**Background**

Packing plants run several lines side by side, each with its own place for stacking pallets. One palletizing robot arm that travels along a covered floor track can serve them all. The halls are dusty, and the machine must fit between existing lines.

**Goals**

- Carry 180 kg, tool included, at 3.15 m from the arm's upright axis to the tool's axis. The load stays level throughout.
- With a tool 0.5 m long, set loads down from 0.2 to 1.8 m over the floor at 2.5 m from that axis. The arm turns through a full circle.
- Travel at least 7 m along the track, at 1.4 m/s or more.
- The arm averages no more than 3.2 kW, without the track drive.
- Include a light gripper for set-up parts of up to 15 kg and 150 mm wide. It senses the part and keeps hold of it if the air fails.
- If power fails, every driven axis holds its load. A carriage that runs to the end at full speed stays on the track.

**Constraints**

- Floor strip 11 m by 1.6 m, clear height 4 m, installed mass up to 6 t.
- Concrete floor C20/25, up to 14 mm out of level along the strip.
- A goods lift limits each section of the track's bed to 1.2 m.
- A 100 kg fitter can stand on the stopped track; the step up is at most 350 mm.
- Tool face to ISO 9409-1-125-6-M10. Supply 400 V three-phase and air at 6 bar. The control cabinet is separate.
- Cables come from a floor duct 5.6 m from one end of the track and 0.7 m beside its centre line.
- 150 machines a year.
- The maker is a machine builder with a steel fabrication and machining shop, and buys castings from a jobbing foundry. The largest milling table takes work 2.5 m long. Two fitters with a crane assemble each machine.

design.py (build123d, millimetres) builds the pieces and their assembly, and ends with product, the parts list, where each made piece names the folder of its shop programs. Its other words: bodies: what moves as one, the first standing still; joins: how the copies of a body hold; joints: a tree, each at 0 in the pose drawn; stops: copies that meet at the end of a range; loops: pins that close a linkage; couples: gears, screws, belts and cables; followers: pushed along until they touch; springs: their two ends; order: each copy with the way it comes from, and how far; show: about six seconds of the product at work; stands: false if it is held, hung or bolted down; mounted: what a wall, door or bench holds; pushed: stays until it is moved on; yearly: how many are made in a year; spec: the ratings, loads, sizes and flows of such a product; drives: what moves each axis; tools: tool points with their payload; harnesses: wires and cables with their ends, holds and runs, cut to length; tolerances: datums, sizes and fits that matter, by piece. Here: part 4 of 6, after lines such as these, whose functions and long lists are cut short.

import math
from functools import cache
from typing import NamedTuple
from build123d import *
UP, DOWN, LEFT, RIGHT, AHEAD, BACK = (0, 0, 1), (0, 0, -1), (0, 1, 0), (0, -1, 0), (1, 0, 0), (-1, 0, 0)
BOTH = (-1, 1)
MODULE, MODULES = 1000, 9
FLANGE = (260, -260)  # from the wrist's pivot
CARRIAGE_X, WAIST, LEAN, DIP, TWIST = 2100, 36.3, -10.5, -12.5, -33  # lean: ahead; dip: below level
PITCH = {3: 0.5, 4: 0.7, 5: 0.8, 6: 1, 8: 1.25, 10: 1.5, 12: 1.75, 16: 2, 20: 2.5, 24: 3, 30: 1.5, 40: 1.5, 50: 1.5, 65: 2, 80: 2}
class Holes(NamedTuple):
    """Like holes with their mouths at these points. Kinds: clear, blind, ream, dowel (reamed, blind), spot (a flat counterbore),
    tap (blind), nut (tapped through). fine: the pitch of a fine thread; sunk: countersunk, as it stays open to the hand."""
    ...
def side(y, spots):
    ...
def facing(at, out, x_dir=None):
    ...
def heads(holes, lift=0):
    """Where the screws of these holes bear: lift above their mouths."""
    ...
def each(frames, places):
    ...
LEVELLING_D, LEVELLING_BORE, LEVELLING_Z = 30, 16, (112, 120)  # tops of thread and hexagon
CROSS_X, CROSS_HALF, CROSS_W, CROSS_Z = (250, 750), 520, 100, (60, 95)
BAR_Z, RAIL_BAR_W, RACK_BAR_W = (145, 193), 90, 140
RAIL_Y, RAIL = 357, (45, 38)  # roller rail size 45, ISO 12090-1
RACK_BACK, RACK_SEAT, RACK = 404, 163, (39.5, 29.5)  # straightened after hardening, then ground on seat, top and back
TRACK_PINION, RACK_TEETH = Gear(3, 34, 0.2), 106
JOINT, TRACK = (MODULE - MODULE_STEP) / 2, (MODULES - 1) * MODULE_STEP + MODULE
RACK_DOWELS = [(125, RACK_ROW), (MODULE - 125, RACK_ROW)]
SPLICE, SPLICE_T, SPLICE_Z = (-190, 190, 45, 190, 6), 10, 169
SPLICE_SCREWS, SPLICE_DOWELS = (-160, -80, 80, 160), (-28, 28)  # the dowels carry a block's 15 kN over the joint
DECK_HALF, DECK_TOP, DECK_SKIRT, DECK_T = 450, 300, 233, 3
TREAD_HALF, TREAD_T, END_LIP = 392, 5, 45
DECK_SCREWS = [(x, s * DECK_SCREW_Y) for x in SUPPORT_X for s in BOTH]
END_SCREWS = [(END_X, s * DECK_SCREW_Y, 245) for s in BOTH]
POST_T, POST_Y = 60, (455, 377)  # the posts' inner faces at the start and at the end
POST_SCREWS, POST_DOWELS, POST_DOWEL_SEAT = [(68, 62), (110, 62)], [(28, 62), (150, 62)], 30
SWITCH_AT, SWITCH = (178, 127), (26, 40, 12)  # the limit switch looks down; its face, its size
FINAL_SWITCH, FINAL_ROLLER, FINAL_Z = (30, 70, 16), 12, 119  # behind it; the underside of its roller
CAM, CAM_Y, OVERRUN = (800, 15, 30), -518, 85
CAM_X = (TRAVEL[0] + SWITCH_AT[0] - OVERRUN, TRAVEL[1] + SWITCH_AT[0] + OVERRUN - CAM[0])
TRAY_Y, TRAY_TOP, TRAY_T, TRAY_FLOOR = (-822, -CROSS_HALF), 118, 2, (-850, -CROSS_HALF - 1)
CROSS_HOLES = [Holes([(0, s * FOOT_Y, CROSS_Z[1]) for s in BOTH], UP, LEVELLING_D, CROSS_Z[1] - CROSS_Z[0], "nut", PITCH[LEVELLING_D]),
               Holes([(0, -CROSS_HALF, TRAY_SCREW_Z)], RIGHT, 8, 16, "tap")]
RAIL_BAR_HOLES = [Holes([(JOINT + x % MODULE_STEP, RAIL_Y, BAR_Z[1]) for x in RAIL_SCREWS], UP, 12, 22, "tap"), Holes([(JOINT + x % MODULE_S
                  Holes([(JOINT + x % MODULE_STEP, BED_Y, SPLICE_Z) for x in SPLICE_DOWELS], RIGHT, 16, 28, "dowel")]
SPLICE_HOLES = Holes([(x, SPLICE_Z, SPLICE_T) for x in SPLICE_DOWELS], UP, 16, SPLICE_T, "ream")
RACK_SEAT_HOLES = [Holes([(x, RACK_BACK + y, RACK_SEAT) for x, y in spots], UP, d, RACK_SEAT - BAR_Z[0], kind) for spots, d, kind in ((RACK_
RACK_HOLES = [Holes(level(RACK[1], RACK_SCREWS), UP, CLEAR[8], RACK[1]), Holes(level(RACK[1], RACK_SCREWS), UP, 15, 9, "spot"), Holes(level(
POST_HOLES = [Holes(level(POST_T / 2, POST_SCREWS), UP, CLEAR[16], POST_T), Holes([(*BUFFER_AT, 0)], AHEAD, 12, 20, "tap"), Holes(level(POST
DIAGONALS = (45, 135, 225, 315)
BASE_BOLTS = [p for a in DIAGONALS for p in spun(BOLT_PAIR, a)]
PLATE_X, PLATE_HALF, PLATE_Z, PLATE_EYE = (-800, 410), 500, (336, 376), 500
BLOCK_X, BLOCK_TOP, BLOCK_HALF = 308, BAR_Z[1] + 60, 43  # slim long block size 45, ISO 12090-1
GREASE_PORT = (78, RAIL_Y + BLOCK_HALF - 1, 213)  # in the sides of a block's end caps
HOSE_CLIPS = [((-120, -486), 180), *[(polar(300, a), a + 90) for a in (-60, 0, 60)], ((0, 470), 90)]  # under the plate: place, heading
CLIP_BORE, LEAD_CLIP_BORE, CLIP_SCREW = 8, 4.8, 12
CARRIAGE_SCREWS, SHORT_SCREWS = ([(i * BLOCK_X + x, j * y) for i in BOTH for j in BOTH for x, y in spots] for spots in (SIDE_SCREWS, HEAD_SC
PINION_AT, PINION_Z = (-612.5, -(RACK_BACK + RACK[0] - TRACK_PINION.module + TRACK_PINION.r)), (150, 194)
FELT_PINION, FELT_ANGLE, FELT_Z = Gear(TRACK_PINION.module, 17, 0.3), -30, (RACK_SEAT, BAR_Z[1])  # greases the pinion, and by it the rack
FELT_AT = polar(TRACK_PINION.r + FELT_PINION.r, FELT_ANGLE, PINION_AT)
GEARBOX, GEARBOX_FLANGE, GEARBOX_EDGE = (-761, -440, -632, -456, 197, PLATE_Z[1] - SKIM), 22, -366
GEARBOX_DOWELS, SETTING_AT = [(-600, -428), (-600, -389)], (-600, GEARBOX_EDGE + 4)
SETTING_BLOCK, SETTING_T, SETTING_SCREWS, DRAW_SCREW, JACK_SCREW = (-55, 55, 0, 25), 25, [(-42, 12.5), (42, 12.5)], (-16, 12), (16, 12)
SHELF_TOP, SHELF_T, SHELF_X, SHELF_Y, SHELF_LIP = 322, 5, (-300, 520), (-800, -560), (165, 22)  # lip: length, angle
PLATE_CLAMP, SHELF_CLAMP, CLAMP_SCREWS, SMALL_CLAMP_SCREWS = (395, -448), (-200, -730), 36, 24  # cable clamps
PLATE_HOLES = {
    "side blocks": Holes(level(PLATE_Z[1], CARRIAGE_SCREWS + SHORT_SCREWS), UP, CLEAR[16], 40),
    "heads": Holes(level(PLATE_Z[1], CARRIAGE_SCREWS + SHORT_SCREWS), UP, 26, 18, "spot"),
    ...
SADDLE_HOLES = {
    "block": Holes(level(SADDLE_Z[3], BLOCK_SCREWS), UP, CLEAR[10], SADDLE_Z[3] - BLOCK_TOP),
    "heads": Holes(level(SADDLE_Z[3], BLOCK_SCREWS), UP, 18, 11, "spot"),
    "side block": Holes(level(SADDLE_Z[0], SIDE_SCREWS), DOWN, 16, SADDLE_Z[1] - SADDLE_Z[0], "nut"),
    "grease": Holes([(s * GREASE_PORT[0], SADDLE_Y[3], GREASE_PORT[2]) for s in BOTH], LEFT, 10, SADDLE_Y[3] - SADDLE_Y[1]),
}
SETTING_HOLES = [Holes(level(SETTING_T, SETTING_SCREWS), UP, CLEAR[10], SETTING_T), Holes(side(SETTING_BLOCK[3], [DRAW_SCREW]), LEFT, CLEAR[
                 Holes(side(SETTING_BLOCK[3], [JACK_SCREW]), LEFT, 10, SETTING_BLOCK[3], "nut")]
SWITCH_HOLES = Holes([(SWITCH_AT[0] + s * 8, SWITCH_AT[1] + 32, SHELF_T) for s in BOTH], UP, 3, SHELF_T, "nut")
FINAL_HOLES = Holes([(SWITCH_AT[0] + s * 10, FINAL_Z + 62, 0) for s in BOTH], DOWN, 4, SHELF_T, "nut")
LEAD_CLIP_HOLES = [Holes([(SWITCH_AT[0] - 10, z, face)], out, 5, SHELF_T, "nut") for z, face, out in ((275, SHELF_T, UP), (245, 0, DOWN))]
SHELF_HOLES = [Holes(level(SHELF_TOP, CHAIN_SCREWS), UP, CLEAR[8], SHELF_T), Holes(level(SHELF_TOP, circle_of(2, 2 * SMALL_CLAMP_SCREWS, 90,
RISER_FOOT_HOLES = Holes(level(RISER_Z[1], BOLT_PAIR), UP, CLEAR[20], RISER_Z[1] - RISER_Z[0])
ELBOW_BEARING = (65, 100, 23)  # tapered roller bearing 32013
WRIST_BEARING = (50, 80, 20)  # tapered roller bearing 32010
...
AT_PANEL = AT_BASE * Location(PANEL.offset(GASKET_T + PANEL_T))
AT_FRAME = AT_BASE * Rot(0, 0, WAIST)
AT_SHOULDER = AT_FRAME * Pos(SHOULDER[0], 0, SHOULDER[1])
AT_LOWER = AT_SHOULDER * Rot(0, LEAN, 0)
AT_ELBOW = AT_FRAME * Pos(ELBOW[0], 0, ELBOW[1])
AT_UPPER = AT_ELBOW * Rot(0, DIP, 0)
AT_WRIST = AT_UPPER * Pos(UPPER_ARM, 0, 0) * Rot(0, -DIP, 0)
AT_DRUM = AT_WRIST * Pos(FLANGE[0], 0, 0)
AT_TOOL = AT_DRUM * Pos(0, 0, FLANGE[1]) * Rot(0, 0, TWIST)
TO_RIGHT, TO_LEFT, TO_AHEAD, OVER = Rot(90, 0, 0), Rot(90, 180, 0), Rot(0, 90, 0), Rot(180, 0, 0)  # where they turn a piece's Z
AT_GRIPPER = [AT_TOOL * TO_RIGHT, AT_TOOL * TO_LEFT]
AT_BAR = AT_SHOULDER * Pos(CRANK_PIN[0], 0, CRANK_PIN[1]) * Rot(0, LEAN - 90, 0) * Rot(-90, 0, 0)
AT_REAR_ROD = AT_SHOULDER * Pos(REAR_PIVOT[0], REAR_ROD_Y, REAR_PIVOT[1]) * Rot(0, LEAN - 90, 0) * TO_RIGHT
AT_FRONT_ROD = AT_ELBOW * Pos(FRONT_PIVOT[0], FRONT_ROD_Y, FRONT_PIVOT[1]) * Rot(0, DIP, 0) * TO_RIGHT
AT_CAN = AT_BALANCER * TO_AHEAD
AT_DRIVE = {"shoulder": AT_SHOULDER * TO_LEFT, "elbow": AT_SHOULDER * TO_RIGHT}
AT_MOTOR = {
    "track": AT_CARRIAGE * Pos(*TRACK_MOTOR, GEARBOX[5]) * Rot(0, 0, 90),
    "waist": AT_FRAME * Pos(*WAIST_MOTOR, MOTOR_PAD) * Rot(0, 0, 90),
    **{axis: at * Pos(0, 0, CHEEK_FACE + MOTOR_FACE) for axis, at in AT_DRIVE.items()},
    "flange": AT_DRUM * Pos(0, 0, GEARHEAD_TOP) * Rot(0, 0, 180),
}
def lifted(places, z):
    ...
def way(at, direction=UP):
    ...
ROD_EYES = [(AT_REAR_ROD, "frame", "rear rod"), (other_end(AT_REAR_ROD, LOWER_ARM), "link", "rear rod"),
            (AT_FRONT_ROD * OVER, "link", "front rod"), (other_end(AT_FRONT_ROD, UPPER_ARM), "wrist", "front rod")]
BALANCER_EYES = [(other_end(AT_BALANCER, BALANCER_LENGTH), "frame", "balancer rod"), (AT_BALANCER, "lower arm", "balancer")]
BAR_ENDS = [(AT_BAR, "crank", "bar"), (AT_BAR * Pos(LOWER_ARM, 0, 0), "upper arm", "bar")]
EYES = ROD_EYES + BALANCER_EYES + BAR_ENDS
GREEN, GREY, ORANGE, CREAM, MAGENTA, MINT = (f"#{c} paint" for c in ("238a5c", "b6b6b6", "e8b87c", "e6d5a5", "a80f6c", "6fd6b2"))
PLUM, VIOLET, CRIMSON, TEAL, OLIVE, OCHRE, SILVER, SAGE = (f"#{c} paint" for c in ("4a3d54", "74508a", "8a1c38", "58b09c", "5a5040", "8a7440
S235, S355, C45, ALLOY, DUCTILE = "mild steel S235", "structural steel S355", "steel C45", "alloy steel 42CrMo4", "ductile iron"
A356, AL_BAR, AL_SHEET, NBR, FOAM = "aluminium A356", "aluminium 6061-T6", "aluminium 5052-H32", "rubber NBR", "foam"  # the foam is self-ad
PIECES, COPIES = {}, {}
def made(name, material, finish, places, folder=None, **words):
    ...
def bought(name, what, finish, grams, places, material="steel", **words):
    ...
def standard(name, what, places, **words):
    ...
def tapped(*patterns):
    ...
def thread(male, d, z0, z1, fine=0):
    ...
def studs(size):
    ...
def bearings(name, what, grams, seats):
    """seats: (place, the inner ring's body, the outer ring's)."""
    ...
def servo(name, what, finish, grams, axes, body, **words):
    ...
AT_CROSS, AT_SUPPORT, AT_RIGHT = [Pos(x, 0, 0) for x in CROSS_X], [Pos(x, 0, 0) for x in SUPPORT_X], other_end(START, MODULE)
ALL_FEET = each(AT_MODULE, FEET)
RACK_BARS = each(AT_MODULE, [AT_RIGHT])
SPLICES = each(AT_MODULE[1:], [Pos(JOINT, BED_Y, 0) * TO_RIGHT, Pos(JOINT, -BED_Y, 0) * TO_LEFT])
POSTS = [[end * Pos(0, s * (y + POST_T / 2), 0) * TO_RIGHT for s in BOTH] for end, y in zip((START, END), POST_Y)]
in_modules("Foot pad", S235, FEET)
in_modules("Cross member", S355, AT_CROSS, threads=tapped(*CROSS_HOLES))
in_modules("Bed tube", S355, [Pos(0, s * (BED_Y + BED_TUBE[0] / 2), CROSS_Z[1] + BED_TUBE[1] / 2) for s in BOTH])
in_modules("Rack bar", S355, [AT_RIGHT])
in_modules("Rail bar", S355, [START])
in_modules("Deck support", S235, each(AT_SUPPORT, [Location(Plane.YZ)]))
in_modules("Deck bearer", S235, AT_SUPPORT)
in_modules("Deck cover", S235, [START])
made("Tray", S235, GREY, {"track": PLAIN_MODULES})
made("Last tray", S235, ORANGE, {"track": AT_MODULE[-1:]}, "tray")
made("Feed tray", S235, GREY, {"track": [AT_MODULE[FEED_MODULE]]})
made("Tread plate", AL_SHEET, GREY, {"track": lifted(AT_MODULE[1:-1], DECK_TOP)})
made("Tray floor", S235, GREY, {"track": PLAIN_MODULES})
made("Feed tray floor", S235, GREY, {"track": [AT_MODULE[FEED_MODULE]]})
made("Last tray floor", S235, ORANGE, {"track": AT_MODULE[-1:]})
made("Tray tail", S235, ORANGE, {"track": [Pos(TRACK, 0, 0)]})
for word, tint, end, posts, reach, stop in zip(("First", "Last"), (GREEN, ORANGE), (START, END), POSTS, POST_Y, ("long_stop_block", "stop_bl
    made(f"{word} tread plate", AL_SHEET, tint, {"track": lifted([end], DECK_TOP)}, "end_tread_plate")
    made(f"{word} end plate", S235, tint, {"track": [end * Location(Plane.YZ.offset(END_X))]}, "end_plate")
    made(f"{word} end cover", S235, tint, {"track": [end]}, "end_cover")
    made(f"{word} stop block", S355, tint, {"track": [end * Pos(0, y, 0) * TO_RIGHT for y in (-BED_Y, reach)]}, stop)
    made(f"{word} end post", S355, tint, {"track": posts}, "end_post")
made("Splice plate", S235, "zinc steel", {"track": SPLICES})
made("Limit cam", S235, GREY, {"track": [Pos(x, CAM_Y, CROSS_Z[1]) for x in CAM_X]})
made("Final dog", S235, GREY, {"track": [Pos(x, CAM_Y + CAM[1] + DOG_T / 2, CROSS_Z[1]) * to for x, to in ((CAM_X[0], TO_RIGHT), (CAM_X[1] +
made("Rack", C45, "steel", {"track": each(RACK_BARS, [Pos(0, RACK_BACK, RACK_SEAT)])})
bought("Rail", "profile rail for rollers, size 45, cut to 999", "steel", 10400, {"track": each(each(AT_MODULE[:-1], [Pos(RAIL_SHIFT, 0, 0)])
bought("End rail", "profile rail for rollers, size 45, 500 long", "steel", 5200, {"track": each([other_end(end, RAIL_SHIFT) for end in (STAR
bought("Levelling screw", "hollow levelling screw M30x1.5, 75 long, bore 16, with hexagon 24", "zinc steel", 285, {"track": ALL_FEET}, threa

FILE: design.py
bought("Levelling nut", "lock nut DIN 981 M30x1.5", "zinc steel", 43, {"track": lifted(ALL_FEET, CROSS_Z[1])}, threads=[thread(False, LEVELLING_D, 0, LOCK_NUTS[LEVELLING_D][1])])
bought("Floor anchor", "resin anchor M12 with washer and nut, above the floor", "zinc steel", 130, {"track": ALL_FEET})
bought("End buffer", "crash buffer 50 x 80 with stud M12, aluminium tube that folds at 45 kN over 56 mm, renewed after a hit", "dark grey paint", 180,
       {"track": each(POSTS[0] + POSTS[1], heads(POST_HOLES[1]))}, "aluminium", threads=[thread(True, 12, 0, -15)])
standard("Rail screw", "ISO4762 M12x40", {"track": each(each(AT_MODULE, [AT_RIGHT, START]), heads(RAIL_BAR_HOLES[0], RAIL[1] - 17))})
standard("Rack screw", "ISO4762 M8x35", {"track": each(RACK_BARS, heads(RACK_SEAT_HOLES[0], RACK[1] - RACK_HOLES[1].depth))})
standard("Rack dowel", "ISO2338 10x45", {"track": each(RACK_BARS, heads(RACK_SEAT_HOLES[1], RACK[1] - 45))})
standard("Splice screw", "ISO4762 M12x30", {"track": each(SPLICES, [Pos(x, SPLICE_Z, SPLICE_T) for x in SPLICE_SCREWS])})
standard("Splice dowel", "ISO2338 16x40", {"track": each(SPLICES, heads(SPLICE_HOLES, -SPLICE_T - RAIL_BAR_HOLES[2].depth))})
standard("Deck screw", "ISO7380 M6x16", {"track": each(AT_MODULE, [Pos(*p, DECK_TOP + TREAD_T) for p in DECK_SCREWS]) + each((START, END), heads(Holes(END_SCREWS, BACK, 6, 0), TREAD_T))})
standard("Tray screw", "ISO7380 M8x16", {"track": each(each(AT_MODULE[1:], AT_CROSS), heads(CROSS_HOLES[1], TRAY_T))})
POST_FACES = [[post * facing((*p, -s * POST_T / 2), (0, 0, -s)) for pair in POSTS for s, post in zip(BOTH, pair) for p in spots] for spots in (POST_SCREWS, POST_DOWELS)]
standard("Post screw", "ISO4762 M16x90", {"track": POST_FACES[0]})
bought("Post dowel", "hardened dowel pin ISO 8734, 25 m6 x 90", "steel", 345, {"track": lifted(POST_FACES[1], -POST_T - POST_DOWEL_SEAT)})

# ---------------------------------------------------------------- carriage, track drive and riser

ROTOR_TURN = Rot(0, 0, WAIST_MOTOR_ANGLE - 90 + 180 / WAIST_PINION.teeth)
SADDLES = [AT_CARRIAGE * Pos(s * BLOCK_X, 0, 0) * Rot(0, 0, a) for s in BOTH for a in (0, 180)]
QUARTERS = [AT_CARRIAGE * Rot(0, 0, a) for a in DIAGONALS]
PINION_ROLL = CARRIAGE_X + PINION_AT[0] - JOINT  # from the rack's first gap
PINION_TURN = 90 + math.degrees(PINION_ROLL / TRACK_PINION.r)
AT_PINION, AT_FELT = AT_CARRIAGE * Pos(PINION_AT) * Rot(0, 0, PINION_TURN), AT_CARRIAGE * Pos(FELT_AT)
FELT_TURN = FELT_ANGLE + 180 + (180 - (PINION_TURN - FELT_ANGLE) * TRACK_PINION.teeth) / FELT_PINION.teeth
AT_SETTING = AT_CARRIAGE * Pos(*SETTING_AT, GEARBOX[5])
AT_EDGE = AT_CARRIAGE * Pos(0, -PLATE_HALF, 0) * TO_RIGHT
SERVO_5KW = "AC servo motor 400 V 5.5 kW, 26 N m, peak 65 N m, 4500 rpm, with resolver, winding sensor and 24 V brake 40 N m"
SERVO_1KW = "AC servo motor 400 V 1.5 kW, 5 N m, peak 15 N m, 4500 rpm, with resolver, winding sensor and 24 V brake 8 N m"
TRACK_GEARBOX = "offset helical planetary gearbox, ratio 12, 650 N m"
bought("Guide block", "profile rail roller guide block size 45, slim, long, with wipers, C 132 kN, C0 276 kN, M0 8.6 kN m", "steel", 3400,
       {"carriage": each(SADDLES, [Pos(0, RAIL_Y, BAR_Z[1])])}, threads=tapped(*GUIDE_BLOCK_HOLES))
made("Saddle", S355, CREAM, {"carriage": SADDLES})
made("Side block", S355, CREAM, {"carriage": SADDLES})
made("Carriage plate", S355, CREAM, {"carriage": [AT_CARRIAGE]})
made("Chain shelf", S235, CREAM, {"carriage": [AT_CARRIAGE]})
made("Switch bracket", S235, CREAM, {"carriage": [AT_EDGE]})
made("Setting block", S355, CREAM, {"carriage": [AT_SETTING]})
for word in ("foot", "corner", "rib", "top"):
    made(f"Riser {word}", S355, MAGENTA, {"carriage": QUARTERS})
made("Riser wall", S355, MAGENTA, {"carriage": each(QUARTERS, [Rot(0, 0, 45)])})
made("Track pinion", ALLOY, "steel", {"track pinion": [AT_PINION]})
bought("Gearbox case", TRACK_GEARBOX, CREAM, 24000, {"carriage": [AT_CARRIAGE]}, threads=tapped(*GEARBOX_HOLES))
bought("Gearbox output", TRACK_GEARBOX, "steel", 1800, {"track pinion": [AT_PINION]}, threads=tapped(OUTPUT_END))
bought("Gearbox input", TRACK_GEARBOX, "steel", 3000, {"track rotor": [AT_MOTOR["track"] * ROTOR_TURN]})
servo("Track motor", SERVO_5KW, CREAM, 24000, ["track"], "carriage")
bought("Terminal hood", SERVO_5KW, CREAM, 500, {"carriage": [AT_MOTOR["track"]]})
bought("Junction box", "junction box IP65 with resolver interface and brake release for the track motor", CREAM, 3500, {"carriage": [AT_CARRIAGE]})
bought("Lubricator", "automatic lubricator 24 V, 400 cm3 of fluid grease, with five metered outlets", CREAM, 2100, {"carriage": [AT_CARRIAGE]})
FELT_UNIT = "felt lubricating pinion, module 3, 17 teeth, on its hollow axle with stud M10"
bought("Felt pinion", FELT_UNIT, "#d8d2c0 plastic", 25, {"felt pinion": [AT_FELT * Rot(0, 0, FELT_TURN)]}, "felt")
bought("Felt axle", FELT_UNIT, "steel", 75, {"carriage": [AT_FELT]}, threads=[thread(True, 10, GEARBOX[4], GEARBOX[4] + 12)])
bought("Grease lance", "grease extension M6 x 105 with swivel elbow for 4 mm hose", "zinc steel", 55,
       {"carriage": [at * facing((s * GREASE_PORT[0], *GREASE_PORT[1:]), LEFT, BACK) for at, s in zip(SADDLES, (1, -1, -1, 1))]}, threads=[thread(True, 6, 0, -6)])
bought("Hose clip", f"P-clip {CLIP_BORE} mm", "black plastic", 2, {"carriage": [AT_CARRIAGE * Pos(*at, PLATE_Z[0]) * Rot(0, 0, heading) * OVER for at, heading in HOSE_CLIPS]}, "PA6")
standard("Clip screw", "ISO7380 M5x12", {"carriage": each([AT_CARRIAGE], heads(PLATE_HOLES["hose clips"], 1.5))})
bought("Limit switch", "inductive proximity switch 40 x 26 x 12, 24 V, range 4, normally closed", "black plastic", 40, {"carriage": [AT_EDGE]}, "PA6")  # it passes 2 above the cams
standard("Switch screw", "ISO4762 M3x16", {"carriage": each([AT_EDGE], heads(SWITCH_HOLES, SWITCH[2]))})
bought("Final switch", "safety limit switch 70 x 30 x 16 with roller plunger and lead, two positive-opening NC contacts 24 V 2 A, opens at 3 of 8 mm", "dark grey paint", 150, {"carriage": [AT_EDGE]}, "zinc")
standard("Final switch screw", "ISO4762 M4x20", {"carriage": each([AT_EDGE], heads(FINAL_HOLES, FINAL_SWITCH[2]))})
LEAD_CLIPS = [AT_EDGE * facing(hole.at[0], hole.out, along) for hole, along in zip(LEAD_CLIP_HOLES, (LEFT, RIGHT))]
bought("Lead clip", f"P-clip {LEAD_CLIP_BORE} mm", "black plastic", 1, {"carriage": each(LEAD_CLIPS, [Pos(0, -CLIP_SCREW, 0)])}, "PA6")
standard("Lead clip screw", "ISO7380 M5x8", {"carriage": lifted(LEAD_CLIPS, 1.5)})
bought("Energy chain", "closed gliding energy chain 70 x 266, bend radius 215, 5.3 m, with end brackets, strain reliefs and glide bars", "#e6d5a5 plastic", 24500, {"carriage": [AT_CARRIAGE]}, "PA6")
standard("Block screw", "ISO4762 M10x35", {"carriage": each(SADDLES, heads(SADDLE_HOLES["heads"], -SADDLE_HOLES["heads"].depth))})
for name, length, spots in (("Carriage screw", 150, CARRIAGE_SCREWS), ("Side block screw", 45, SHORT_SCREWS)):
    standard(name, f"ISO4762 M16x{length}", {"carriage": [AT_CARRIAGE * Pos(*p, PLATE_Z[1] - PLATE_HOLES["heads"].depth) for p in spots]})
standard("Gearbox screw", "ISO4762 M12x40", {"carriage": each([AT_CARRIAGE], heads(PLATE_HOLES["gearbox"], GEARBOX_FLANGE))})
standard("Gearbox dowel", "ISO2338 12x40", {"carriage": each([AT_CARRIAGE], heads(PLATE_HOLES["gearbox dowels"], -20))})
standard("Setting screw", "ISO4762 M10x45", {"carriage": each([AT_SETTING], heads(SETTING_HOLES[0]) + heads(SETTING_HOLES[1]))})
standard("Jack screw", "ISO4026 M10x35", {"carriage": each([AT_SETTING], heads(SETTING_HOLES[2], 35 - SETTING_BLOCK[3] - SETTING_AT[1] + GEARBOX_EDGE))})
standard("Edge screw", "ISO4762 M8x20", {"carriage": each([AT_CARRIAGE], heads(PLATE_HOLES["edge"], SHELF_T))})
for holes, (word, d, length, foot) in zip(SHELF_HOLES, (("Chain", 8, 25, 10), ("Shelf", 6, 20, 6))):
    standard(f"{word} screw", f"ISO4762 M{d}x{length}", {"carriage": each([AT_CARRIAGE], heads(holes, foot))})
    standard(f"{word} nut", f"ISO7040 M{d}", {"carriage": each(each([AT_CARRIAGE], heads(holes, -SHELF_T)), [OVER])})
standard("Box screw", "ISO4762 M6x16", {"carriage": each([AT_CARRIAGE], heads(GEARBOX_HOLES[1], 4) + heads(GEARBOX_HOLES[2], 4))})
standard("Riser screw", "ISO4762 M20x80", {"carriage": each(QUARTERS, heads(RISER_FOOT_HOLES))})

# ---------------------------------------------------------------- base and waist

WAIST_REDUCER = "hollow cycloidal reducer of the RV-400C class, ratio 37, rated 3920 N m, peak 9800 N m, with angular-contact main bearings for 24 kN m and lip seal"
AT_BOARDS = [AT_BASE * Pos(*at, BOX_FLOOR + 8 + STANDOFF) for at in (MEASURING_BOARD_AT, BRAKE_BOARD_AT)]
AT_WAIST_GEAR = AT_FRAME * Rot(0, 0, WAIST_MOTOR_ANGLE)
AT_WAIST_PINION = AT_MOTOR["waist"] * ROTOR_TURN * Pos(0, 0, -MOTOR_PAD)
SHAFT_ENDS = {"track pinion": [AT_PINION * Pos(0, 0, PINION_Z[0]) * OVER], "waist rotor": [AT_WAIST_PINION * Pos(0, 0, PINION_TEETH_Z[0]) * OVER]}
made("Base", DUCTILE, MINT, {"carriage": [AT_BASE]})
made("Cable tube", C45, "blackened steel", {"carriage": [AT_BASE]})
AT_STOP = AT_BASE * Pos(STOP_PIN) * TO_RIGHT
made("Stop post", S355, MINT, {"stop post": [AT_STOP]})
bought("Stop washer", "rubber washer 21 x 50 x 5, NBR", "black rubber", 11, {"carriage": lifted([AT_STOP, AT_STOP * OVER], -STOP_GAP)}, NBR)
bought("Stop bush", "polyurethane bush 20 x 32 x 58, 70 Shore A", "black rubber", 35, {"stop post": lifted([AT_STOP], -STOP_BUSH[2] / 2)}, "rubber")
made("Sync plate", S235, MINT, {"carriage": [AT_BASE * Pos(*SYNC_PLATE_AT, 124)]})
made("Lid gasket", FOAM, "black rubber", {"carriage": lifted([AT_BASE], BOX_TOP)})
made("Base lid", S235, MINT, {"carriage": lifted([AT_BASE], BOX_TOP + GASKET_T)})
made("Panel gasket", FOAM, "black rubber", {"carriage": [AT_BASE * Location(PANEL)]})
made("Connector plate", S235, MINT, {"carriage": lifted([AT_PANEL], -PANEL_T)})
made("Measuring board", "FR4", "green plastic", {"carriage": AT_BOARDS[:1]})
made("Brake board", "FR4", "green plastic", {"carriage": AT_BOARDS[1:]})
bought("Battery", "lithium thionyl backup battery 7.2 V 17 Ah with protection, in its holder", "black plastic", 260, {"carriage": [AT_BASE * Pos(*BATTERY_AT, BOX_FLOOR + 8)]}, "ABS")
bought("Standoff", "hexagon standoff M3 x 10, male and female", "brass", 2, {"carriage": each([AT_BASE], heads(BASE_CUTS["boards"]))}, "brass", threads=[thread(True, 3, 0, -6), thread(False, 3, STANDOFF, STANDOFF - 7)])
bought("Power socket", "heavy-duty bulkhead socket size 16B with gasket, 32 poles, 500 V 16 A, and a six-way earth bar on its leading PE contact", "grey paint", 380, {"carriage": [AT_PANEL * Pos(POWER_SOCKET)]})
bought("Signal socket", "M23 bulkhead socket with seal, 12 poles, thread M20x1.5", "steel", 80, {"carriage": [AT_PANEL * Pos(SIGNAL_SOCKET)]}, threads=[thread(True, 20, 0, -BULKHEAD, 1.5)])
standard("Socket nut", "ISO4035 M20x1.5", {"carriage": [AT_PANEL * Pos(*SIGNAL_SOCKET, -PANEL_T) * OVER]})
bought("Air inlet", "bulkhead push-in fitting with seal for 8 mm hose, thread M16x1.5", "steel", 60, {"carriage": [AT_PANEL * Pos(AIR_SOCKET)]}, threads=[thread(True, 16, 0, -BULKHEAD, 1.5)])
standard("Inlet nut", "ISO4035 M16x1.5", {"carriage": [AT_PANEL * Pos(*AIR_SOCKET, -PANEL_T) * OVER]})
bought("Brake keypad", "sealed keypad with four brake release buttons, 24 V 2 A", "dark grey plastic", 40, {"carriage": [AT_PANEL * Pos(KEYPAD)]}, "PC")
made("Frame", DUCTILE, PLUM, {"frame": [AT_FRAME]})
bought("Waist buffer", "polyurethane buffer 50 x 15 with stud M12", "dark grey plastic", 70,
       {"frame": each([AT_FRAME], heads(FRAME_CUTS["buffer rear"]) + heads(FRAME_CUTS["buffer front"]))}, "rubber", threads=[thread(True, 12, 0, -15)])
made("Waist gear", ALLOY, "steel", {"waist gear": [AT_WAIST_GEAR]})
made("Waist pinion", ALLOY, "steel", {"waist rotor": [AT_WAIST_PINION]})
made("Shaft washer", C45, "blackened steel", SHAFT_ENDS)
bought("Waist case", WAIST_REDUCER, PLUM, 42000, {"frame": [AT_FRAME]})
bought("Waist carrier", WAIST_REDUCER, "steel", 54000, {"carriage": [AT_BASE]}, threads=tapped(WAIST_CARRIER_HOLES))
bought("Waist input", WAIST_REDUCER, "steel", 6000, {"waist gear": [AT_WAIST_GEAR]}, threads=tapped(WAIST_INPUT_HOLES))
bearings("Gear bearing", "ball bearing 61824, 120 x 150 x 16", 650, [(AT_FRAME * Pos(0, 0, FLOOR_UNDER), "waist gear", "frame")])
bought("Tube seal", "radial lip seal 100 x 140 x 12, NBR", "black rubber", 140, {"frame": lifted([AT_FRAME], FLOOR_TOP - 12)}, NBR)
standard("Waist O-ring", "ORING 433x4", {"frame": lifted([AT_FRAME], WAIST_RING_Z)})
standard("Carrier O-ring", "ORING 220x4", {"carriage": lifted([AT_BASE], BASE_TOP + 1.6)})
standard("Tube O-ring", "ORING 95.5x2.5", {"carriage": lifted([AT_BASE], TUBE_RING_Z)})
bought("Drain plug", "taper plug DIN 906 M12x1.5 with sealant", "blackened steel", 7, {"carriage": each([AT_BASE], heads(BASE_CUTS["drain"], -1))}, threads=[thread(True, 12, 0, -10, 1.5)])
bought("Base bolt", "socket cap screw ISO 4762 M24x90, 8.8", "blackened steel", 440, {"carriage": [AT_BASE * Pos(*p, BOLT_FLOOR + 4) for p in BASE_BOLTS]}, threads=[thread(True, 24, 0, -90)])
standard("Base washer", "ISO7089 M24", {"carriage": [AT_BASE * Pos(*p, BOLT_FLOOR) for p in BASE_BOLTS]})
standard("Carrier screw", "ISO4762 M16x60", {"carriage": each([AT_BASE], heads(BASE_CUTS["reducer faces"], -2))})
standard("Waist screw", "ISO4762 M12x60", {"frame": each([AT_FRAME], heads(FRAME_CUTS["waist"], 40))})
standard("Gear screw", "ISO4762 M8x35", {"waist gear": each([AT_WAIST_GEAR], heads(WAIST_GEAR_HOLES))})
standard("Shaft screw", "ISO4762 M12x30", {body: lifted(at, 6) for body, at in SHAFT_ENDS.items()})
standard("Stop pin", "ISO2338 20x120", {"carriage": lifted([AT_STOP], -54)})
standard("Sync screw", "ISO7380 M6x12", {"carriage": each([AT_BASE], heads(BASE_CUTS["sync plate"], SYNC_T))})
for word in ("Lid", "Panel"):
    bought(f"{word} spacer", "spacer ring 6.4 x 12 x 2", "zinc steel", 1.3, {"carriage": each([AT_BASE], heads(BASE_CUTS[word.lower()]))})
standard("Lid screw", "ISO7380 M6x12", {"carriage": each([AT_BASE], heads(BASE_CUTS["lid"], GASKET_T + LID_T))})
standard("Panel screw", "ISO7380 M6x16", {"carriage": each([AT_BASE], heads(BASE_CUTS["panel"], GASKET_T + PANEL_T))})
standard("Socket screw", "ISO4762 M4x10", {"carriage": each([AT_PANEL], heads(PANEL_HOLES["socket"], 5 - PANEL_T))})
standard("Keypad screw", "ISO4762 M4x8", {"carriage": each([AT_PANEL], heads(PANEL_HOLES["keypad"], PANEL_T + 3))})
standard("Board screw", "ISO4762 M3x6", {"carriage": each([AT_BASE], heads(BASE_CUTS["boards"], STANDOFF + BOARD_T))})
standard("Battery screw", "ISO7380 M5x12", {"carriage": each([AT_BASE], heads(BASE_CUTS["battery"], 4))})

# ---------------------------------------------------------------- shoulder and elbow drives

ARM_REDUCER = "cycloidal reducer of the RV-500N class, ratio 192.75, rated 4900 N m, peak 12250 N m, with angular-contact main bearings for 11 kN m and lip seal"
DRIVES = list(AT_DRIVE.values())
OUTPUTS = {"lower arm": AT_LOWER * TO_LEFT * Pos(0, 0, FOOT_FACE), "crank": AT_DRIVE["elbow"] * Pos(0, 0, FOOT_FACE)}
OUTPUT_HEADS = [Pos(*p, CARRIER_SEAT) for p in OUTPUT_SCREWS]
MOTOR_FLANGES, LARGE_MOTORS = lifted(DRIVES, CHEEK_FACE), ("track", "waist", "shoulder", "elbow")
servo("Axis motor", SERVO_5KW, PLUM, 24000, LARGE_MOTORS[1:], "frame", threads=tapped(LARGE_SERVO.end_hole))
bought("Arm reducer case", ARM_REDUCER, "blackened steel", 9300, {"frame": lifted(DRIVES, FOOT_FACE)})
bought("Arm reducer carrier", ARM_REDUCER, "steel", 41000, list(OUTPUTS.items()))
bought("Arm reducer input", ARM_REDUCER, "steel", 1300, {f"{axis} rotor": [AT_MOTOR[axis] * ROTOR_TURN] for axis in AT_DRIVE})
made("Motor flange", AL_BAR, PLUM, {"frame": MOTOR_FLANGES})
standard("Flange O-ring", "ORING 353x4", {"frame": lifted(MOTOR_FLANGES, FLANGE_RING_Z)})
standard("Case O-ring", "ORING 273x4", {"frame": lifted(DRIVES, FOOT_FACE + CASE_RING_Z)})
standard("Motor O-ring", "ORING 137x3", [("carriage" if a == "track" else "frame", AT_MOTOR[a] * Pos(0, 0, MOTOR_GROOVE[2] / 2)) for a in LARGE_MOTORS])
bought("Oil plug", "oil plug DIN 910 M16x1.5 with sealing ring", "blackened steel", 35, {"frame": each(MOTOR_FLANGES, heads(MOTOR_FLANGE_HOLES["plugs"])) + each([AT_FRAME], heads(FRAME_CUTS["filler"]))},
       threads=[thread(True, 16, 0, -12, 1.5)])
standard("Case screw", "ISO4762 M12x45", {"frame": each([AT_FRAME], heads(FRAME_CUTS["reducer left"], CASE_FLANGE) + heads(FRAME_CUTS["reducer right"], CASE_FLANGE))})
standard("Shoulder screw", "ISO4762 M16x100", {"lower arm": each([OUTPUTS["lower arm"]], OUTPUT_HEADS)})
standard("Crank screw", "ISO4762 M16x150", {"crank": each([OUTPUTS["crank"]], OUTPUT_HEADS)})
standard("Motor flange screw", "ISO4762 M8x20", {"frame": each(MOTOR_FLANGES, heads(MOTOR_FLANGE_HOLES["screws"]))})
standard("Motor screw", "ISO4762 M12x35", [("carriage" if a == "track" else "frame", AT_MOTOR[a] * Pos(*p, SERVO_FLANGE)) for a in LARGE_MOTORS for p in MOTOR_SCREWS])

# ---------------------------------------------------------------- arms, rods and balancer

AT_RIGHT_JOURNAL, AT_LEFT_JOURNAL = AT_ELBOW * TO_RIGHT, AT_ELBOW * TO_LEFT
AT_POCKETS = [AT_UPPER * Location(f) for f in POCKET_FRAMES]
made("Lower arm", DUCTILE, CRIMSON, {"lower arm": [AT_LOWER]})
made("Hand hole cover", S235, CRIMSON, {"lower arm": [AT_LOWER * Location(HAND_HOLE)]})
standard("Hand hole screw", "ISO7380 M6x12", {"lower arm": each([AT_LOWER], heads(LOWER_CUTS["hand hole"], COVER_T))})
made("Crank", DUCTILE, VIOLET, {"crank": [AT_SHOULDER]})
AT_HUB = AT_DRIVE["elbow"] * Pos(0, 0, -CRANK_FACE)
made("Crank hub", C45, "blackened steel", {"crank": [AT_HUB]})
standard("Hub screw", "ISO4762 M10x60", {"crank": each([AT_HUB], heads(CRANK_HUB_HOLES["heads"], -CRANK_HUB_HOLES["heads"].depth))})
standard("Hub dowel", "ISO2338 10x40", {"crank": [AT_HUB * Pos(*HUB_DOWEL[0], -20)]})
made("Crank retainer", S235, CRIMSON, {"lower arm": lifted([AT_LOWER * TO_RIGHT], FOOT_FACE)})
standard("Retainer screw", "ISO7380 M5x12", {"lower arm": each([AT_LOWER], heads(LOWER_CUTS["retainer"], RETAINER_T))})
made("Counterweight", "cast iron", VIOLET, {"crank": [AT_SHOULDER]})
made("Parallel bar", DUCTILE, "#77777a paint", {"bar": [AT_BAR]})
made("Upper arm", DUCTILE, TEAL, {"upper arm": [AT_UPPER]})
made("Pocket cover", S235, TEAL, {"upper arm": AT_POCKETS[:2]})
made("Clamp cover", S235, TEAL, {"upper arm": AT_POCKETS[2:3]})
made("Outlet cover", S235, TEAL, {"upper arm": AT_POCKETS[3:]})
made("Link", A356, OLIVE, {"link": [AT_ELBOW]})
made("Link cap", AL_BAR, OLIVE, {"link": lifted([AT_RIGHT_JOURNAL], -LINK_HUB[1])})
made("Right journal", ALLOY, "blackened steel", {"lower arm": [AT_RIGHT_JOURNAL]}, threads=studs(RIGHT_JOURNAL))
made("Left journal", ALLOY, "blackened steel", {"lower arm": [AT_LEFT_JOURNAL]}, threads=studs(LEFT_JOURNAL) + tapped(TIE_HOLE))
made("Rear rod", S355, SAGE, {"rear rod": [AT_REAR_ROD * TO_AHEAD]})
made("Front rod", S355, SILVER, {"front rod": [AT_FRONT_ROD * TO_AHEAD]})
made("Rod end", "cast steel", SAGE, [(own, at) for at, _, own in ROD_EYES])
made("Rod collar", S355, SILVER, [(own, at * TO_AHEAD) for at, _, own in ROD_EYES])
made("Rod pin", ALLOY, "blackened steel", [(body, at) for at, body, _ in EYES[:5]], threads=studs(ROD_PIN))
PIN_LOCKS = [("frame", AT_FRAME, FRAME_CUTS["rod pin lock"]), ("link", AT_ELBOW, LINK_CUTS["rear pin lock"]), ("link", AT_ELBOW, LINK_CUTS["front pin lock"]),
             ("wrist", AT_WRIST, WRIST_CUTS["rod pin lock"]), ("frame", AT_FRAME, FRAME_CUTS["balancer pin lock"])]
standard("Pin screw", "ISO4026 M10x20", [(body, at * heads(hole, 20 - hole.depth)[0]) for body, at, hole in PIN_LOCKS])
made("Eye cap", AL_BAR, SAGE, [(own, at) for at, _, own in EYES[:6]])
made("Bar retainer", AL_BAR, SAGE, [(own, at) for at, _, own in BAR_ENDS])
made("Bar pin", ALLOY, "blackened steel", [(body, at) for at, body, _ in BAR_ENDS], threads=studs(BAR_PIN))
made("Bar sleeve", C45, "blackened steel", [(body, at) for at, body, _ in BAR_ENDS])
bearings("Pivot bearing", "sealed spherical roller bearing BS2-2208, 40 x 80 x 28", 570, [(at * Pos(0, 0, -RING), body, own) for at, body, own in EYES])
bearings("Crank bearing", "sealed ball bearing 61848 C3, 240 x 300 x 28", 4500, [(OUTPUTS["crank"] * Pos(0, 0, -CRANK_BEARING[2] - CRANK_FLOAT), "crank", "lower arm")])
bearings("Elbow bearing", "tapered roller bearing 32013, 65 x 100 x 23", 630, [(at * Pos(0, 0, ELBOW_SHOULDER), "lower arm", "upper arm") for at in (AT_RIGHT_JOURNAL, AT_LEFT_JOURNAL)]
         + [(AT_RIGHT_JOURNAL * Pos(0, 0, z), "lower arm", "link") for z in (LINK_SEAT, LINK_NUT - ELBOW_BEARING[2])])
SEALS = {"Elbow seal": (ELBOW_SEAL, "upper arm", lifted([AT_RIGHT_JOURNAL, AT_LEFT_JOURNAL], UPPER_FACE - ELBOW_SEAL[2])),
         "Inner seal": (INNER_SEAL, "upper arm", lifted([AT_RIGHT_JOURNAL, AT_LEFT_JOURNAL], LUG_GAP + 0.5)),
         "Wrist seal": (WRIST_SEAL, "upper arm", lifted([AT_WRIST * TO_RIGHT, AT_WRIST * TO_LEFT], UPPER_FACE - WRIST_SEAL[2])),
         "Link seal": (LINK_SEAL, "link", lifted([AT_LEFT_JOURNAL], LINK_HUB[0] - LINK_SEAL[2]))}
for name, (size, body, seats) in SEALS.items():
    bought(name, "radial lip seal {} x {} x {} with dust lip, NBR".format(*size), "black rubber", 45, {body: seats}, NBR)
bought("Grease nipple", "grease nipple DIN 71412 with taper thread M6", "zinc steel", 3, {"upper arm": each([AT_UPPER], heads(UPPER_CUTS["elbow nipples"], 1) + heads(UPPER_CUTS["wrist nipple"], 1)),
                                                                        "link": each([AT_ELBOW], heads(LINK_CUTS["nipple"], 1))}, threads=[thread(True, 6, 0, -5.5)])
for word, size, seats in (("Pivot nut", 40, [(body, at * Pos(0, 0, BAR_NUT if own == "bar" else RING)) for at, body, own in EYES]),
                          ("Wrist nut", 50, [("wrist", AT_WRIST * TO_LEFT * Pos(0, 0, WRIST_NUT))]),
                          ("Link nut", 65, {"lower arm": lifted([AT_RIGHT_JOURNAL], LINK_NUT)}),
                          ("Ring nut", 80, {"lower arm": lifted([AT_RIGHT_JOURNAL, AT_LEFT_JOURNAL], ELBOW_FACE)})):
    bought(word, f"lock nut DIN 981 M{size}x{PITCH[size]}, set with thread lock", "steel", 5 * size - 110, seats, threads=[thread(False, size, 0, LOCK_NUTS[size][1])])
standard("Tie rod", f"ROD M20x{TIE_ROD}", {"lower arm": lifted([AT_RIGHT_JOURNAL], TIE_NUT + 22)})
standard("Tie nut", "ISO4032 M20", {"lower arm": lifted([AT_RIGHT_JOURNAL], TIE_NUT)})
bought("Damper", "polyurethane buffer 50 x 40 with stud M12", "dark grey plastic", 120, {"lower arm": each([AT_LOWER], heads(LOWER_CUTS["damper"]) + heads(LOWER_CUTS["foot dampers"])),
                                                                                       "frame": each([AT_FRAME], heads(FRAME_CUTS["damper rear"]) + heads(FRAME_CUTS["damper front"]))}, "rubber", threads=[thread(True, 12, 0, -15)])
standard("Weight screw", "ISO4762 M20x70", {"crank": each(each([AT_SHOULDER], heads(CRANK_CUTS["weight"], -35)), [OVER])})
standard("Cap screw", "ISO7380 M5x16", [(own, at * p) for at, _, own in EYES for p in heads(CAP_HOLES)] + [("link", AT_ELBOW * p) for p in heads(LINK_CUTS["cap"], 7)])
standard("Cover screw", "ISO7380 M6x12", {"upper arm": each(AT_POCKETS, [Pos(*p, COVER_T) for p in POCKET_SCREWS])})
made("Balancer eye", "cast steel", SILVER, [(own, at) for at, _, own in BALANCER_EYES])
for word in ("can", "head", "foot"):
    made(f"Balancer {word}", S355, SILVER, {"balancer": [AT_CAN]})
made("Balancer piston", C45, "blackened steel", {"balancer rod": lifted([AT_CAN], PISTON_FACE)})
made("Balancer rod", "hardened shaft steel", "steel", {"balancer rod": lifted([AT_CAN], PISTON_FACE)})
for word, seat in SPRING_SEAT.items():
    made(f"{word.title()} spring", "spring steel", "steel", {"balancer": lifted([AT_CAN], PISTON_FACE + seat)})
made("Spring guide", "acetal (POM)", "white plastic", {"balancer rod": lifted([AT_CAN], PISTON_FACE), "balancer": [AT_CAN * Pos(0, 0, CAN_FLOOR) * OVER]})
bought("Balancer bush", "bronze bush with graphite plugs 35 D9 x 42 r6 x 25", "bronze", 90, {"balancer": lifted([AT_CAN], BUSH_Z)}, "bronze")
bought("Rod wiper", "rod wiper 35 x 45 x 7 in a steel case, NBR", "black rubber", 12, {"balancer": lifted([AT_CAN], WIPER_Z)}, NBR)
bought("Guide strip", "PTFE guide strip 15 x 1.5, cut to length", "brown plastic", 35, {"balancer rod": lifted([AT_CAN], PISTON_FACE + (PISTON.start - GUIDE_STRIP[2]) / 2)}, "PTFE", flexible=True)
standard("Piston screw", "ISO4762 M20x55", {"balancer rod": [AT_CAN * Pos(0, 0, PISTON_FACE + PISTON.start) * OVER]})
standard("Foot screw", "ISO7380 M8x16", {"balancer": [AT_CAN * heads(hole)[0] for hole in CAN_HOLES]})
standard("Jacking plug", "ISO4026 M12x12", {"balancer": each([AT_CAN], heads(JACKING_HOLES))})
standard("Eye stud", "ROD M20x45", [(own, at * TO_AHEAD * Pos(0, 0, EYE_NECK + 25)) for at, _, own in BALANCER_EYES])

# ---------------------------------------------------------------- wrist and gripper

GEARHEAD = "cycloidal reducer of the RV-80E class with motor adapter, ratio 81, rated 784 N m, peak 1960 N m, with angular-contact main bearings and lip seal"
SWIVEL = "rotary feed-through with slip ring, two air ways and 5/2 solenoid valve 24 V"
AIR_CYLINDER = "compact air cylinder ISO 21287, bore 63, stroke 10, rod lengthened by 6, 6 bar"
FINGERS = {f"{word} finger": [at * Pos(FINGER_PIVOT)] for word, at in zip(("front", "rear"), AT_GRIPPER)}
LINK_SLOPE = math.degrees(math.atan2(CROSSHEAD_PIN[1] - LEVER_PIN[1], CROSSHEAD_PIN[0] - LEVER_PIN[0]))
GRIP_LINKS = {f"{word} grip link": [at * Pos(LEVER_PIN) * Rot(0, 0, LINK_SLOPE)] for word, at in zip(("front", "rear"), AT_GRIPPER)}
AT_ADAPTER = AT_TOOL * Pos(0, 0, -SWIVEL_LENGTH)


def on(frames, places):
    return {body: each(at, places) for body, at in frames.items()}


made("Wrist housing", A356, OCHRE, {"wrist": [AT_WRIST]})
made("Wrist shaft", ALLOY, OCHRE, {"wrist": [AT_WRIST * TO_LEFT]}, threads=studs(WRIST_SHAFT))
made("Wrist sleeve", C45, "blackened steel", {"wrist": [AT_WRIST * TO_LEFT]})
bearings("Wrist bearing", "tapered roller bearing 32010, 50 x 80 x 20", 380, [(AT_WRIST * to * Pos(0, 0, WRIST_SEAT - WRIST_BEARING[2]), "wrist", "upper arm") for to in (TO_RIGHT, TO_LEFT)])
bought("Gearhead case", GEARHEAD, OCHRE, 9000, {"wrist": [AT_DRUM]}, threads=tapped(GEARHEAD_MOTOR_HOLES))
bought("Gearhead carrier", GEARHEAD, "steel", 7500, {"flange": [AT_DRUM * Rot(0, 0, TWIST)]}, threads=tapped(GEARHEAD_OUTPUT_HOLES))
bought("Gearhead input", GEARHEAD, "steel", 300, {"flange rotor": [AT_MOTOR["flange"] * ROTOR_TURN]})
servo("Wrist motor", SERVO_1KW, OCHRE, 6500, ["flange"], "wrist")
made("Tool flange", C45, "blackened steel", {"flange": [AT_TOOL]})
bought("Swivel rotor", SWIVEL, "aluminium", 3800, {"flange": [AT_TOOL]}, "aluminium", threads=tapped(SWIVEL_HOLES))
bought("Swivel ring", SWIVEL, "dark grey paint", 1800, {"wrist": lifted([AT_DRUM], FLANGE[1])}, "aluminium")
made("Swivel stay", S235, OCHRE, {"wrist": [AT_DRUM * Pos(0, WRIST_ARM_OUT, 0) * TO_LEFT]})
made("Gripper adapter", AL_BAR, "aluminium", {"flange": [AT_ADAPTER]})
made("Gripper half", AL_BAR, "aluminium", {"flange": AT_GRIPPER})
made("Feeler holder", AL_BAR, "aluminium", {"flange": lifted(AT_GRIPPER[1:], BODY_HALF)})
bought("Feeler", "rod proximity sensor 24 V, 340 long, with thread M12", "steel", 250, {"flange": [AT_TOOL * Pos(0, FEELER_Y, 0)]}, threads=[thread(True, 12, HOLDER[2], HOLDER[3] + 8)])
bought("Air cylinder", AIR_CYLINDER, "aluminium", 600, {"flange": [AT_TOOL]}, "aluminium", threads=tapped(CYLINDER_HOLES, PORT_THREADS))
bought("Holding valve", "double pilot-operated check valve on two hollow screws M10x1", "aluminium", 90, {"flange": [AT_TOOL]}, "aluminium",  # keeps the grip when the air fails
       threads=[{**port, "male": True} for port in tapped(PORT_THREADS)])
bought("Air piston", AIR_CYLINDER, "steel", 160, {"piston": [AT_TOOL]}, threads=tapped(PISTON_HOLE))
made("Crosshead", "phosphor bronze", "bronze", {"piston": AT_GRIPPER[:1]})
made("Finger", "aluminium 7075-T6", "aluminium", FINGERS)
made("Jaw", AL_BAR, "aluminium", FINGERS)
made("Jaw pad", NBR, "black rubber", on(FINGERS, [Location(Plane.YZ.offset(JAW[0] - PAD_T))]))
bought("Finger bush", "wrapped PTFE bush 12 x 14 x 20", "bronze", 6, on(FINGERS, [Pos(0, 0, -FINGER_T / 2)]), "bronze")
made("Grip link", "stainless steel 304", "stainless steel", on(GRIP_LINKS, [Pos(0, 0, z) for z in (FINGER_T / 2 + 0.2, -FINGER_T / 2 - 0.2 - GRIP_LINK_T)]))
standard("Grip pin", "ISO2338 8x30", on(GRIP_LINKS, [Pos(x, 0, -15) for x in (0, GRIP_LINK)]))
standard("Finger pin", "ISO2338 12x60", {"flange": each(AT_GRIPPER, [Pos(*FINGER_PIVOT, -30)])})
standard("Tool pin", "ISO2338 10x20", {"flange": [AT_TOOL * Pos(*TOOL_PIN, -10)]})
standard("Gearhead screw", "ISO4762 M8x40", {"wrist": each([AT_WRIST], heads(WRIST_CUTS["gearhead"], 25))})
standard("Wrist motor screw", "ISO4762 M8x30", {"wrist": each([AT_DRUM], heads(GEARHEAD_MOTOR_HOLES, SERVO_FLANGE))})
standard("Stay screw", "ISO4762 M6x16", {"wrist": each([AT_WRIST], heads(WRIST_CUTS["stay"], STAY_T))})
standard("Flange screw", "ISO4762 M10x35", {"flange": each([AT_TOOL], heads(TOOL_FLANGE_HOLES["heads"], -20))})
standard("Tool screw", "ISO4762 M10x40", {"flange": each([AT_TOOL], heads(TOOL_FLANGE_HOLES["tool"], SWIVEL_LENGTH - 76))})
standard("Swivel screw", "ISO4762 M8x35", {"flange": each([AT_TOOL], heads(SWIVEL_HOLES, ADAPTER_T))})
standard("Adapter screw", "ISO4762 M8x25", {"flange": each([AT_ADAPTER], heads(ADAPTER_HOLES[0], -9))})
standard("Body screw", "ISO4762 M8x35", {"flange": each(AT_GRIPPER, heads(BODY_HOLES["heads"], -26))})
standard("Holder screw", "ISO4762 M6x50", {"flange": each(AT_GRIPPER[:1], heads(BODY_HOLES["holder"], 38))})
standard("Crosshead screw", "ISO4762 M10x35", {"piston": each([AT_TOOL], heads(PISTON_HOLE, 20))})
standard("Jaw screw", "ISO4762 M8x25", on(FINGERS, heads(FINGER_HOLES[2], -8)))

# ---------------------------------------------------------------- what holds the cables, and the earth screws

AT_BASE_ENTRY = AT_BASE * Pos(BOX_WALL_X, 0, BASE_CABLE_Z) * TO_AHEAD
ARM_ENTRIES = [AT_LOWER * Pos(*FOOT_PASS, FOOT_CROTCH) * OVER, AT_LOWER * Pos(*TOP_PASS, ELBOW_CROTCH)]
SMALL_CLAMPS = {"upper arm": [AT_UPPER * Pos(x, UPPER_HALF, z) * TO_LEFT for x, z in ARM_CLAMPS], "wrist": [AT_WRIST * Pos(WRIST_CLAMP[0], WRIST_ARM_OUT, WRIST_CLAMP[1]) * TO_LEFT]}
CHEEK_GROMMETS = [AT_FRAME * facing((CHEEK_PASS[0], s * (CHEEK_OUT + 5), CHEEK_PASS[1]), (0, s, 0)) for s in (1, -1)]
AT_OUTLET = AT_POCKETS[3] * Pos(*COVER_OUTLET, COVER_T)
bought("Base cable entry", f"split cable entry plate for {TRUNK} mm", "black plastic", 60, {"carriage": [AT_BASE_ENTRY]}, "PA6")
bought("Arm cable entry", f"split cable entry plate for {BRANCH} mm", "black plastic", 50, {"lower arm": ARM_ENTRIES}, "PA6")
made("Trunk stand", S235, PLUM, {"frame": [AT_FRAME]})
standard("Stand screw", "ISO4762 M8x20", {"frame": each([AT_FRAME], heads(STAND_HOLES[0]))})
bought("Trunk clamp", f"split cable clamp {TRUNK} mm", "black plastic", 60, {"frame": [AT_FRAME * facing(at, RIGHT, along) for at, along in zip(side(STAND_Y, TRUNK_CLAMPS), (UP, AHEAD))]}, "PA6")
bought("Feed clamp", f"split cable clamp {TRUNK} mm", "black plastic", 60, {"carriage": [AT_CARRIAGE * Pos(*PLATE_CLAMP, PLATE_Z[1])]}, "PA6")
bought("Cable clamp", f"split cable clamp {BRANCH} mm", "black plastic", 30, SMALL_CLAMPS, "PA6")
bought("Shelf clamp", f"split cable clamp {TRACK_BUNDLE} mm", "black plastic", 30, {"carriage": [AT_CARRIAGE * Pos(*SHELF_CLAMP, SHELF_TOP)]}, "PA6")
bought("Box clamp", f"split cable clamp {TWIG} mm on a riser", "black plastic", 60, {"carriage": [AT_BASE * facing((BOX_WALL_X, *p), AHEAD, LEFT) for p in BOX_CLAMPS]}, "PA6")
bought("Cable hanger", f"split cable clamp {BRANCH} mm on a stem", "black plastic", 50, {"upper arm": AT_POCKETS[2:3]}, "PA6", threads=tapped(HANGER_HOLES))
bought("Cheek grommet", "rubber grommet 44 x 34", "black rubber", 20, {"frame": CHEEK_GROMMETS}, "rubber")
bought("Outlet grommet", "rubber grommet 40 x 35", "black rubber", 6, {"upper arm": [AT_OUTLET]}, "rubber")
EARTH_POINTS = [("carriage", AT_BASE * heads(BASE_CUTS["earth"])[0]), ("track", AT_CROSS[0] * heads(CROSS_HOLES[1])[0]), ("carriage", AT_PANEL * heads(PANEL_HOLES["earth"], PANEL_T)[0])]
for (body, at), name, size in zip(EARTH_POINTS, ("Base earth screw", "Track earth screw", "Plate earth screw"), ("M6x10", "M8x12", "M6x8")):
    standard(name, f"ISO4762 {size}", {body: lifted([at], LUG_T)})
standard("Entry screw", "ISO4762 M6x16", on({"carriage": [AT_BASE_ENTRY], "lower arm": ARM_ENTRIES}, [Pos(0, s * ENTRY_SCREWS, 6) for s in BOTH]))

standard("Clamp screw", "ISO4762 M6x16", [(body, at * Pos(0, s * y, 6)) for y, clamps in ((CLAMP_SCREWS, COPIES["Trunk clamp"] + COPIES["Feed clamp"]), (SMALL_CLAMP_SCREWS, COPIES["Cable clamp"] + COPIES["Box clamp"]))
                                          for body, at in clamps for s in BOTH])
standard("Hanger screw", "ISO7380 M6x16", {"upper arm": each(AT_POCKETS[2:3], heads(HANGER_HOLES, COVER_T))})

# ================================================================ joins and order of assembly

PLACE = {f"{name}-{k}": place for name, many in COPIES.items() for k, (_, place) in enumerate(many, 1)}
BODY = {f"{name}-{k}": body for name, many in COPIES.items() for k, (body, _) in enumerate(many, 1)}
ARM_LEFT, ARM_RIGHT = way(AT_FRAME, LEFT), way(AT_FRAME, RIGHT)


def named(name, *numbers):
    return [f"{name}-{k}" for k in numbers or range(1, len(COPIES[name]) + 1)]


def along_track(name):
    return [copy for title in (f"First {name.lower()}", name, f"Last {name.lower()}") if title in COPIES for copy in named(title)]


def of_module(name, k):
    many = along_track(name)
    return many[k * len(many) // MODULES:(k + 1) * len(many) // MODULES]


def rings(name, k):
    return [f"{name} inner ring-{k}", f"{name} outer ring-{k}"]


def motor(name, k):
    return [f"{name} {part}-{k}" for part in ("housing", "cover", "stator", "brake", "resolver", "rotor")]


def put(what, direction, travel):
    return {"put": [what] if isinstance(what, str) else what, "from": direction, "travel": travel}


def one_by_one(what, direction, travel):
    return [put(copy, direction, travel) for copy in what]


def axial(what, travel, own=UP):
    """Each copy comes along an axis of its own; those that come the same way share a step."""
    steps = {}
    for copy in named(what) if isinstance(what, str) else what:
        direction = way(PLACE[copy], own)
        steps.setdefault(tuple(round(c, 4) for c in direction), put([], direction, travel))["put"].append(copy)
    return list(steps.values())


def roundabout(what, *moves):
    return {"put": what, "path": [list(Vector(direction) * travel) for direction, travel in moves]}


def aside(name, steps, direction, travel):
    return [{"group": name, "steps": steps}, put("@" + name, direction, travel)]


def first(*what):
    return {"put": list(what)}


END_MODULES, CAM_MODULES = {0: "First", MODULES - 1: "Last"}, {(x + CAM[0]) // MODULE: pair for x, *pair in zip(CAM_X, named("Limit cam"), named("Final dog"))}


def module_welds(k):
    tubes, crosses, supports = (of_module(name, k) for name in ("Bed tube", "Cross member", "Deck support"))
    bars = of_module("Rack bar", k) + of_module("Rail bar", k)
    seams = [(t, c) for t in tubes for c in crosses] + [*zip(bars, tubes), *zip(supports, crosses), *zip(of_module("Deck bearer", k), supports)] + [(s, b) for s in supports for b in tubes + bars]
    if k in END_MODULES:
        blocks, plate = named(f"{END_MODULES[k]} stop block"), f"{END_MODULES[k]} end plate-1"
        seams += [*zip(blocks, tubes[::-1] if k else tubes), *[(b, crosses[k > 0]) for b in blocks], *[(plate, other) for other in tubes]]
    if k in CAM_MODULES:
        cam, dog = CAM_MODULES[k]
        seams += [(cam, other) for other in (*crosses, dog)]
    return seams


def module_steps(k):
    tubes = of_module("Bed tube", k)
    steps = [first(tubes[0]), put(of_module("Cross member", k), DOWN, 80), put(tubes[1], UP, 80), put(of_module("Rack bar", k) + of_module("Rail bar", k), UP, 80),
             put(of_module("Deck support", k), UP, 250), put(of_module("Deck bearer", k), UP, 40)]
    if k in END_MODULES:
        steps += [put(named(f"{END_MODULES[k]} stop block"), DOWN, 100), put(f"{END_MODULES[k]} end plate-1", AHEAD if k else BACK, 60)]
    if k in CAM_MODULES:
        steps += one_by_one(CAM_MODULES[k], UP, 250)
    steps += [put(of_module("Levelling screw", k), UP, 100), put(of_module("Levelling nut", k), UP, 60), put(of_module("Foot pad", k), DOWN, 80)]
    return aside(f"module {k + 1}", steps, UP, 400)


def eye_bearing(k):
    return put(rings("Pivot bearing", k), way(EYES[k - 1][0]), 60)


def eye_closing(k):
    return [*axial(named("Pivot nut", k), 30), *axial(named("Eye cap", k), 30), *axial(named("Cap screw", *range(3 * k - 2, 3 * k + 1)), 25)]


def with_o_ring(k, *parts):
    return [first(*parts), *axial(named("Motor O-ring", k), 100, DOWN)]


def pin_steps(*pins):
    return [*axial(named("Rod pin", *pins), 80), *axial(named("Pin screw", *pins), 60)]


def rod_steps(name, *eyes):
    return [first(name), *axial(named("Rod collar", *eyes), 150, DOWN), *axial(named("Rod end", *eyes), 60, BACK), *map(eye_bearing, eyes)]


def joined(kind, pairs):
    return [[a, b, kind] for a, b in pairs]


PIN_HOSTS = ("Frame-1", "Link-1", "Link-1", "Wrist housing-1", "Frame-1")
TRAYS = [*zip(along_track("Tray"), along_track("Tray floor")), ("Feed tray-1", "Feed tray floor-1")]
JOINS = joined("weld", [
    *[seam for k in range(MODULES) for seam in module_welds(k)],  # MAG fillets
    *TRAYS, ("Tray tail-1", "Last tray floor-1"),  # spot welds
    *[(f"Riser {a}-{k}", f"Riser {b}-{k}") for k in range(1, 5) for a in ("corner", "rib") for b in ("foot", "top")],
    *[(f"Riser wall-{k}", f"Riser {b}-{n}") for k in range(1, 5) for n in (k, k % 4 + 1) for b in ("corner", "foot", "top")],
    *[(f"Rod {word}-{k}", "Rear rod-1" if k < 3 else "Front rod-1") for word in ("end", "collar") for k in range(1, 5)],
    ("Balancer head-1", "Balancer can-1"),
]) + joined("press", [
    *zip(named("Rod pin"), PIN_HOSTS), ("Bar pin-1", "Crank-1"), ("Bar pin-2", "Upper arm-1"),
    ("Wrist shaft-1", "Wrist housing-1"), ("Tube seal-1", "Frame-1"), ("Balancer bush-1", "Balancer foot-1"), ("Rod wiper-1", "Balancer foot-1"),
    *[(seal, f"{body.capitalize()}-1") for name, (_, body, _) in SEALS.items() for seal in named(name)],
    # O-rings only lie squeezed in their grooves
    *zip(named("Flange O-ring") + named("Case O-ring") + named("Motor O-ring"), named("Motor flange") + named("Arm reducer case") + named("Track motor housing") + named("Axis motor housing")),
    ("Waist O-ring-1", "Waist case-1"), ("Carrier O-ring-1", "Waist carrier-1"), ("Tube O-ring-1", "Cable tube-1"),
    ("Crank bearing inner ring-1", "Crank hub-1"), ("Gear bearing inner ring-1", "Waist gear-1"),
    *zip(named("Elbow bearing outer ring"), ("Upper arm-1", "Upper arm-1", "Link-1", "Link-1")), *[(c, "Upper arm-1") for c in named("Wrist bearing outer ring")],
    *zip(named("Finger bush"), named("Finger")), ("Stop bush-1", "Stop post-1"),
    # Dowels m6 in H7, at their nominal sizes
    ("Tool pin-1", "Tool flange-1"), ("Stop pin-1", "Base-1"), *[(c, "Gripper half-1") for c in named("Finger pin")],
    *zip(named("Splice dowel"), [of_module(bar, k + n)[0] for k in range(MODULES - 1) for bar, n in (("Rail bar", 0), ("Rail bar", 1), ("Rack bar", 1), ("Rack bar", 0))]),
    *zip(named("Rack dowel"), [bar for bar in along_track("Rack bar") for _ in RACK_DOWELS]), ("Hub dowel-1", "Crank hub-1"),
    *zip(named("Post dowel"), [block for block in along_track("Stop block") for _ in POST_DOWELS]), *[(c, "Carriage plate-1") for c in named("Gearbox dowel")],
    *[(f"Grip pin-{n + i}", f"Grip link-{n + j}") for n in (1, 3) for i in (0, 1) for j in (0, 1)],
]) + joined("glue", [
    *zip(named("Jaw pad"), named("Jaw")), ("Panel gasket-1", "Base-1"), ("Lid gasket-1", "Base-1"),
    ("Gear bearing outer ring-1", "Frame-1"), ("Cable tube-1", "Base-1"),  # retaining compound
    # Thread lock; every other screw and nut on carriage and arm has it too
    ("Tie rod-1", "Left journal-1"), ("Tie rod-1", "Tie nut-1"), ("Link nut-1", "Right journal-1"), ("Wrist nut-1", "Wrist shaft-1"), *zip(named("Pin screw"), PIN_HOSTS),
    *zip(named("Shaft screw"), ("Gearbox output-1", "Axis motor rotor-1")), *[(c, "Waist input-1") for c in named("Gear screw")], ("Crosshead screw-1", "Air piston-1"),
    *[(c, "Balancer foot-1") for c in named("Foot screw")],
    ("Piston screw-1", "Balancer rod-1"), *[(c, "Balancer head-1") for c in named("Jacking plug")], *zip(named("Eye stud") * 2, ["Balancer rod-1", "Balancer head-1", *named("Balancer eye")]),
])
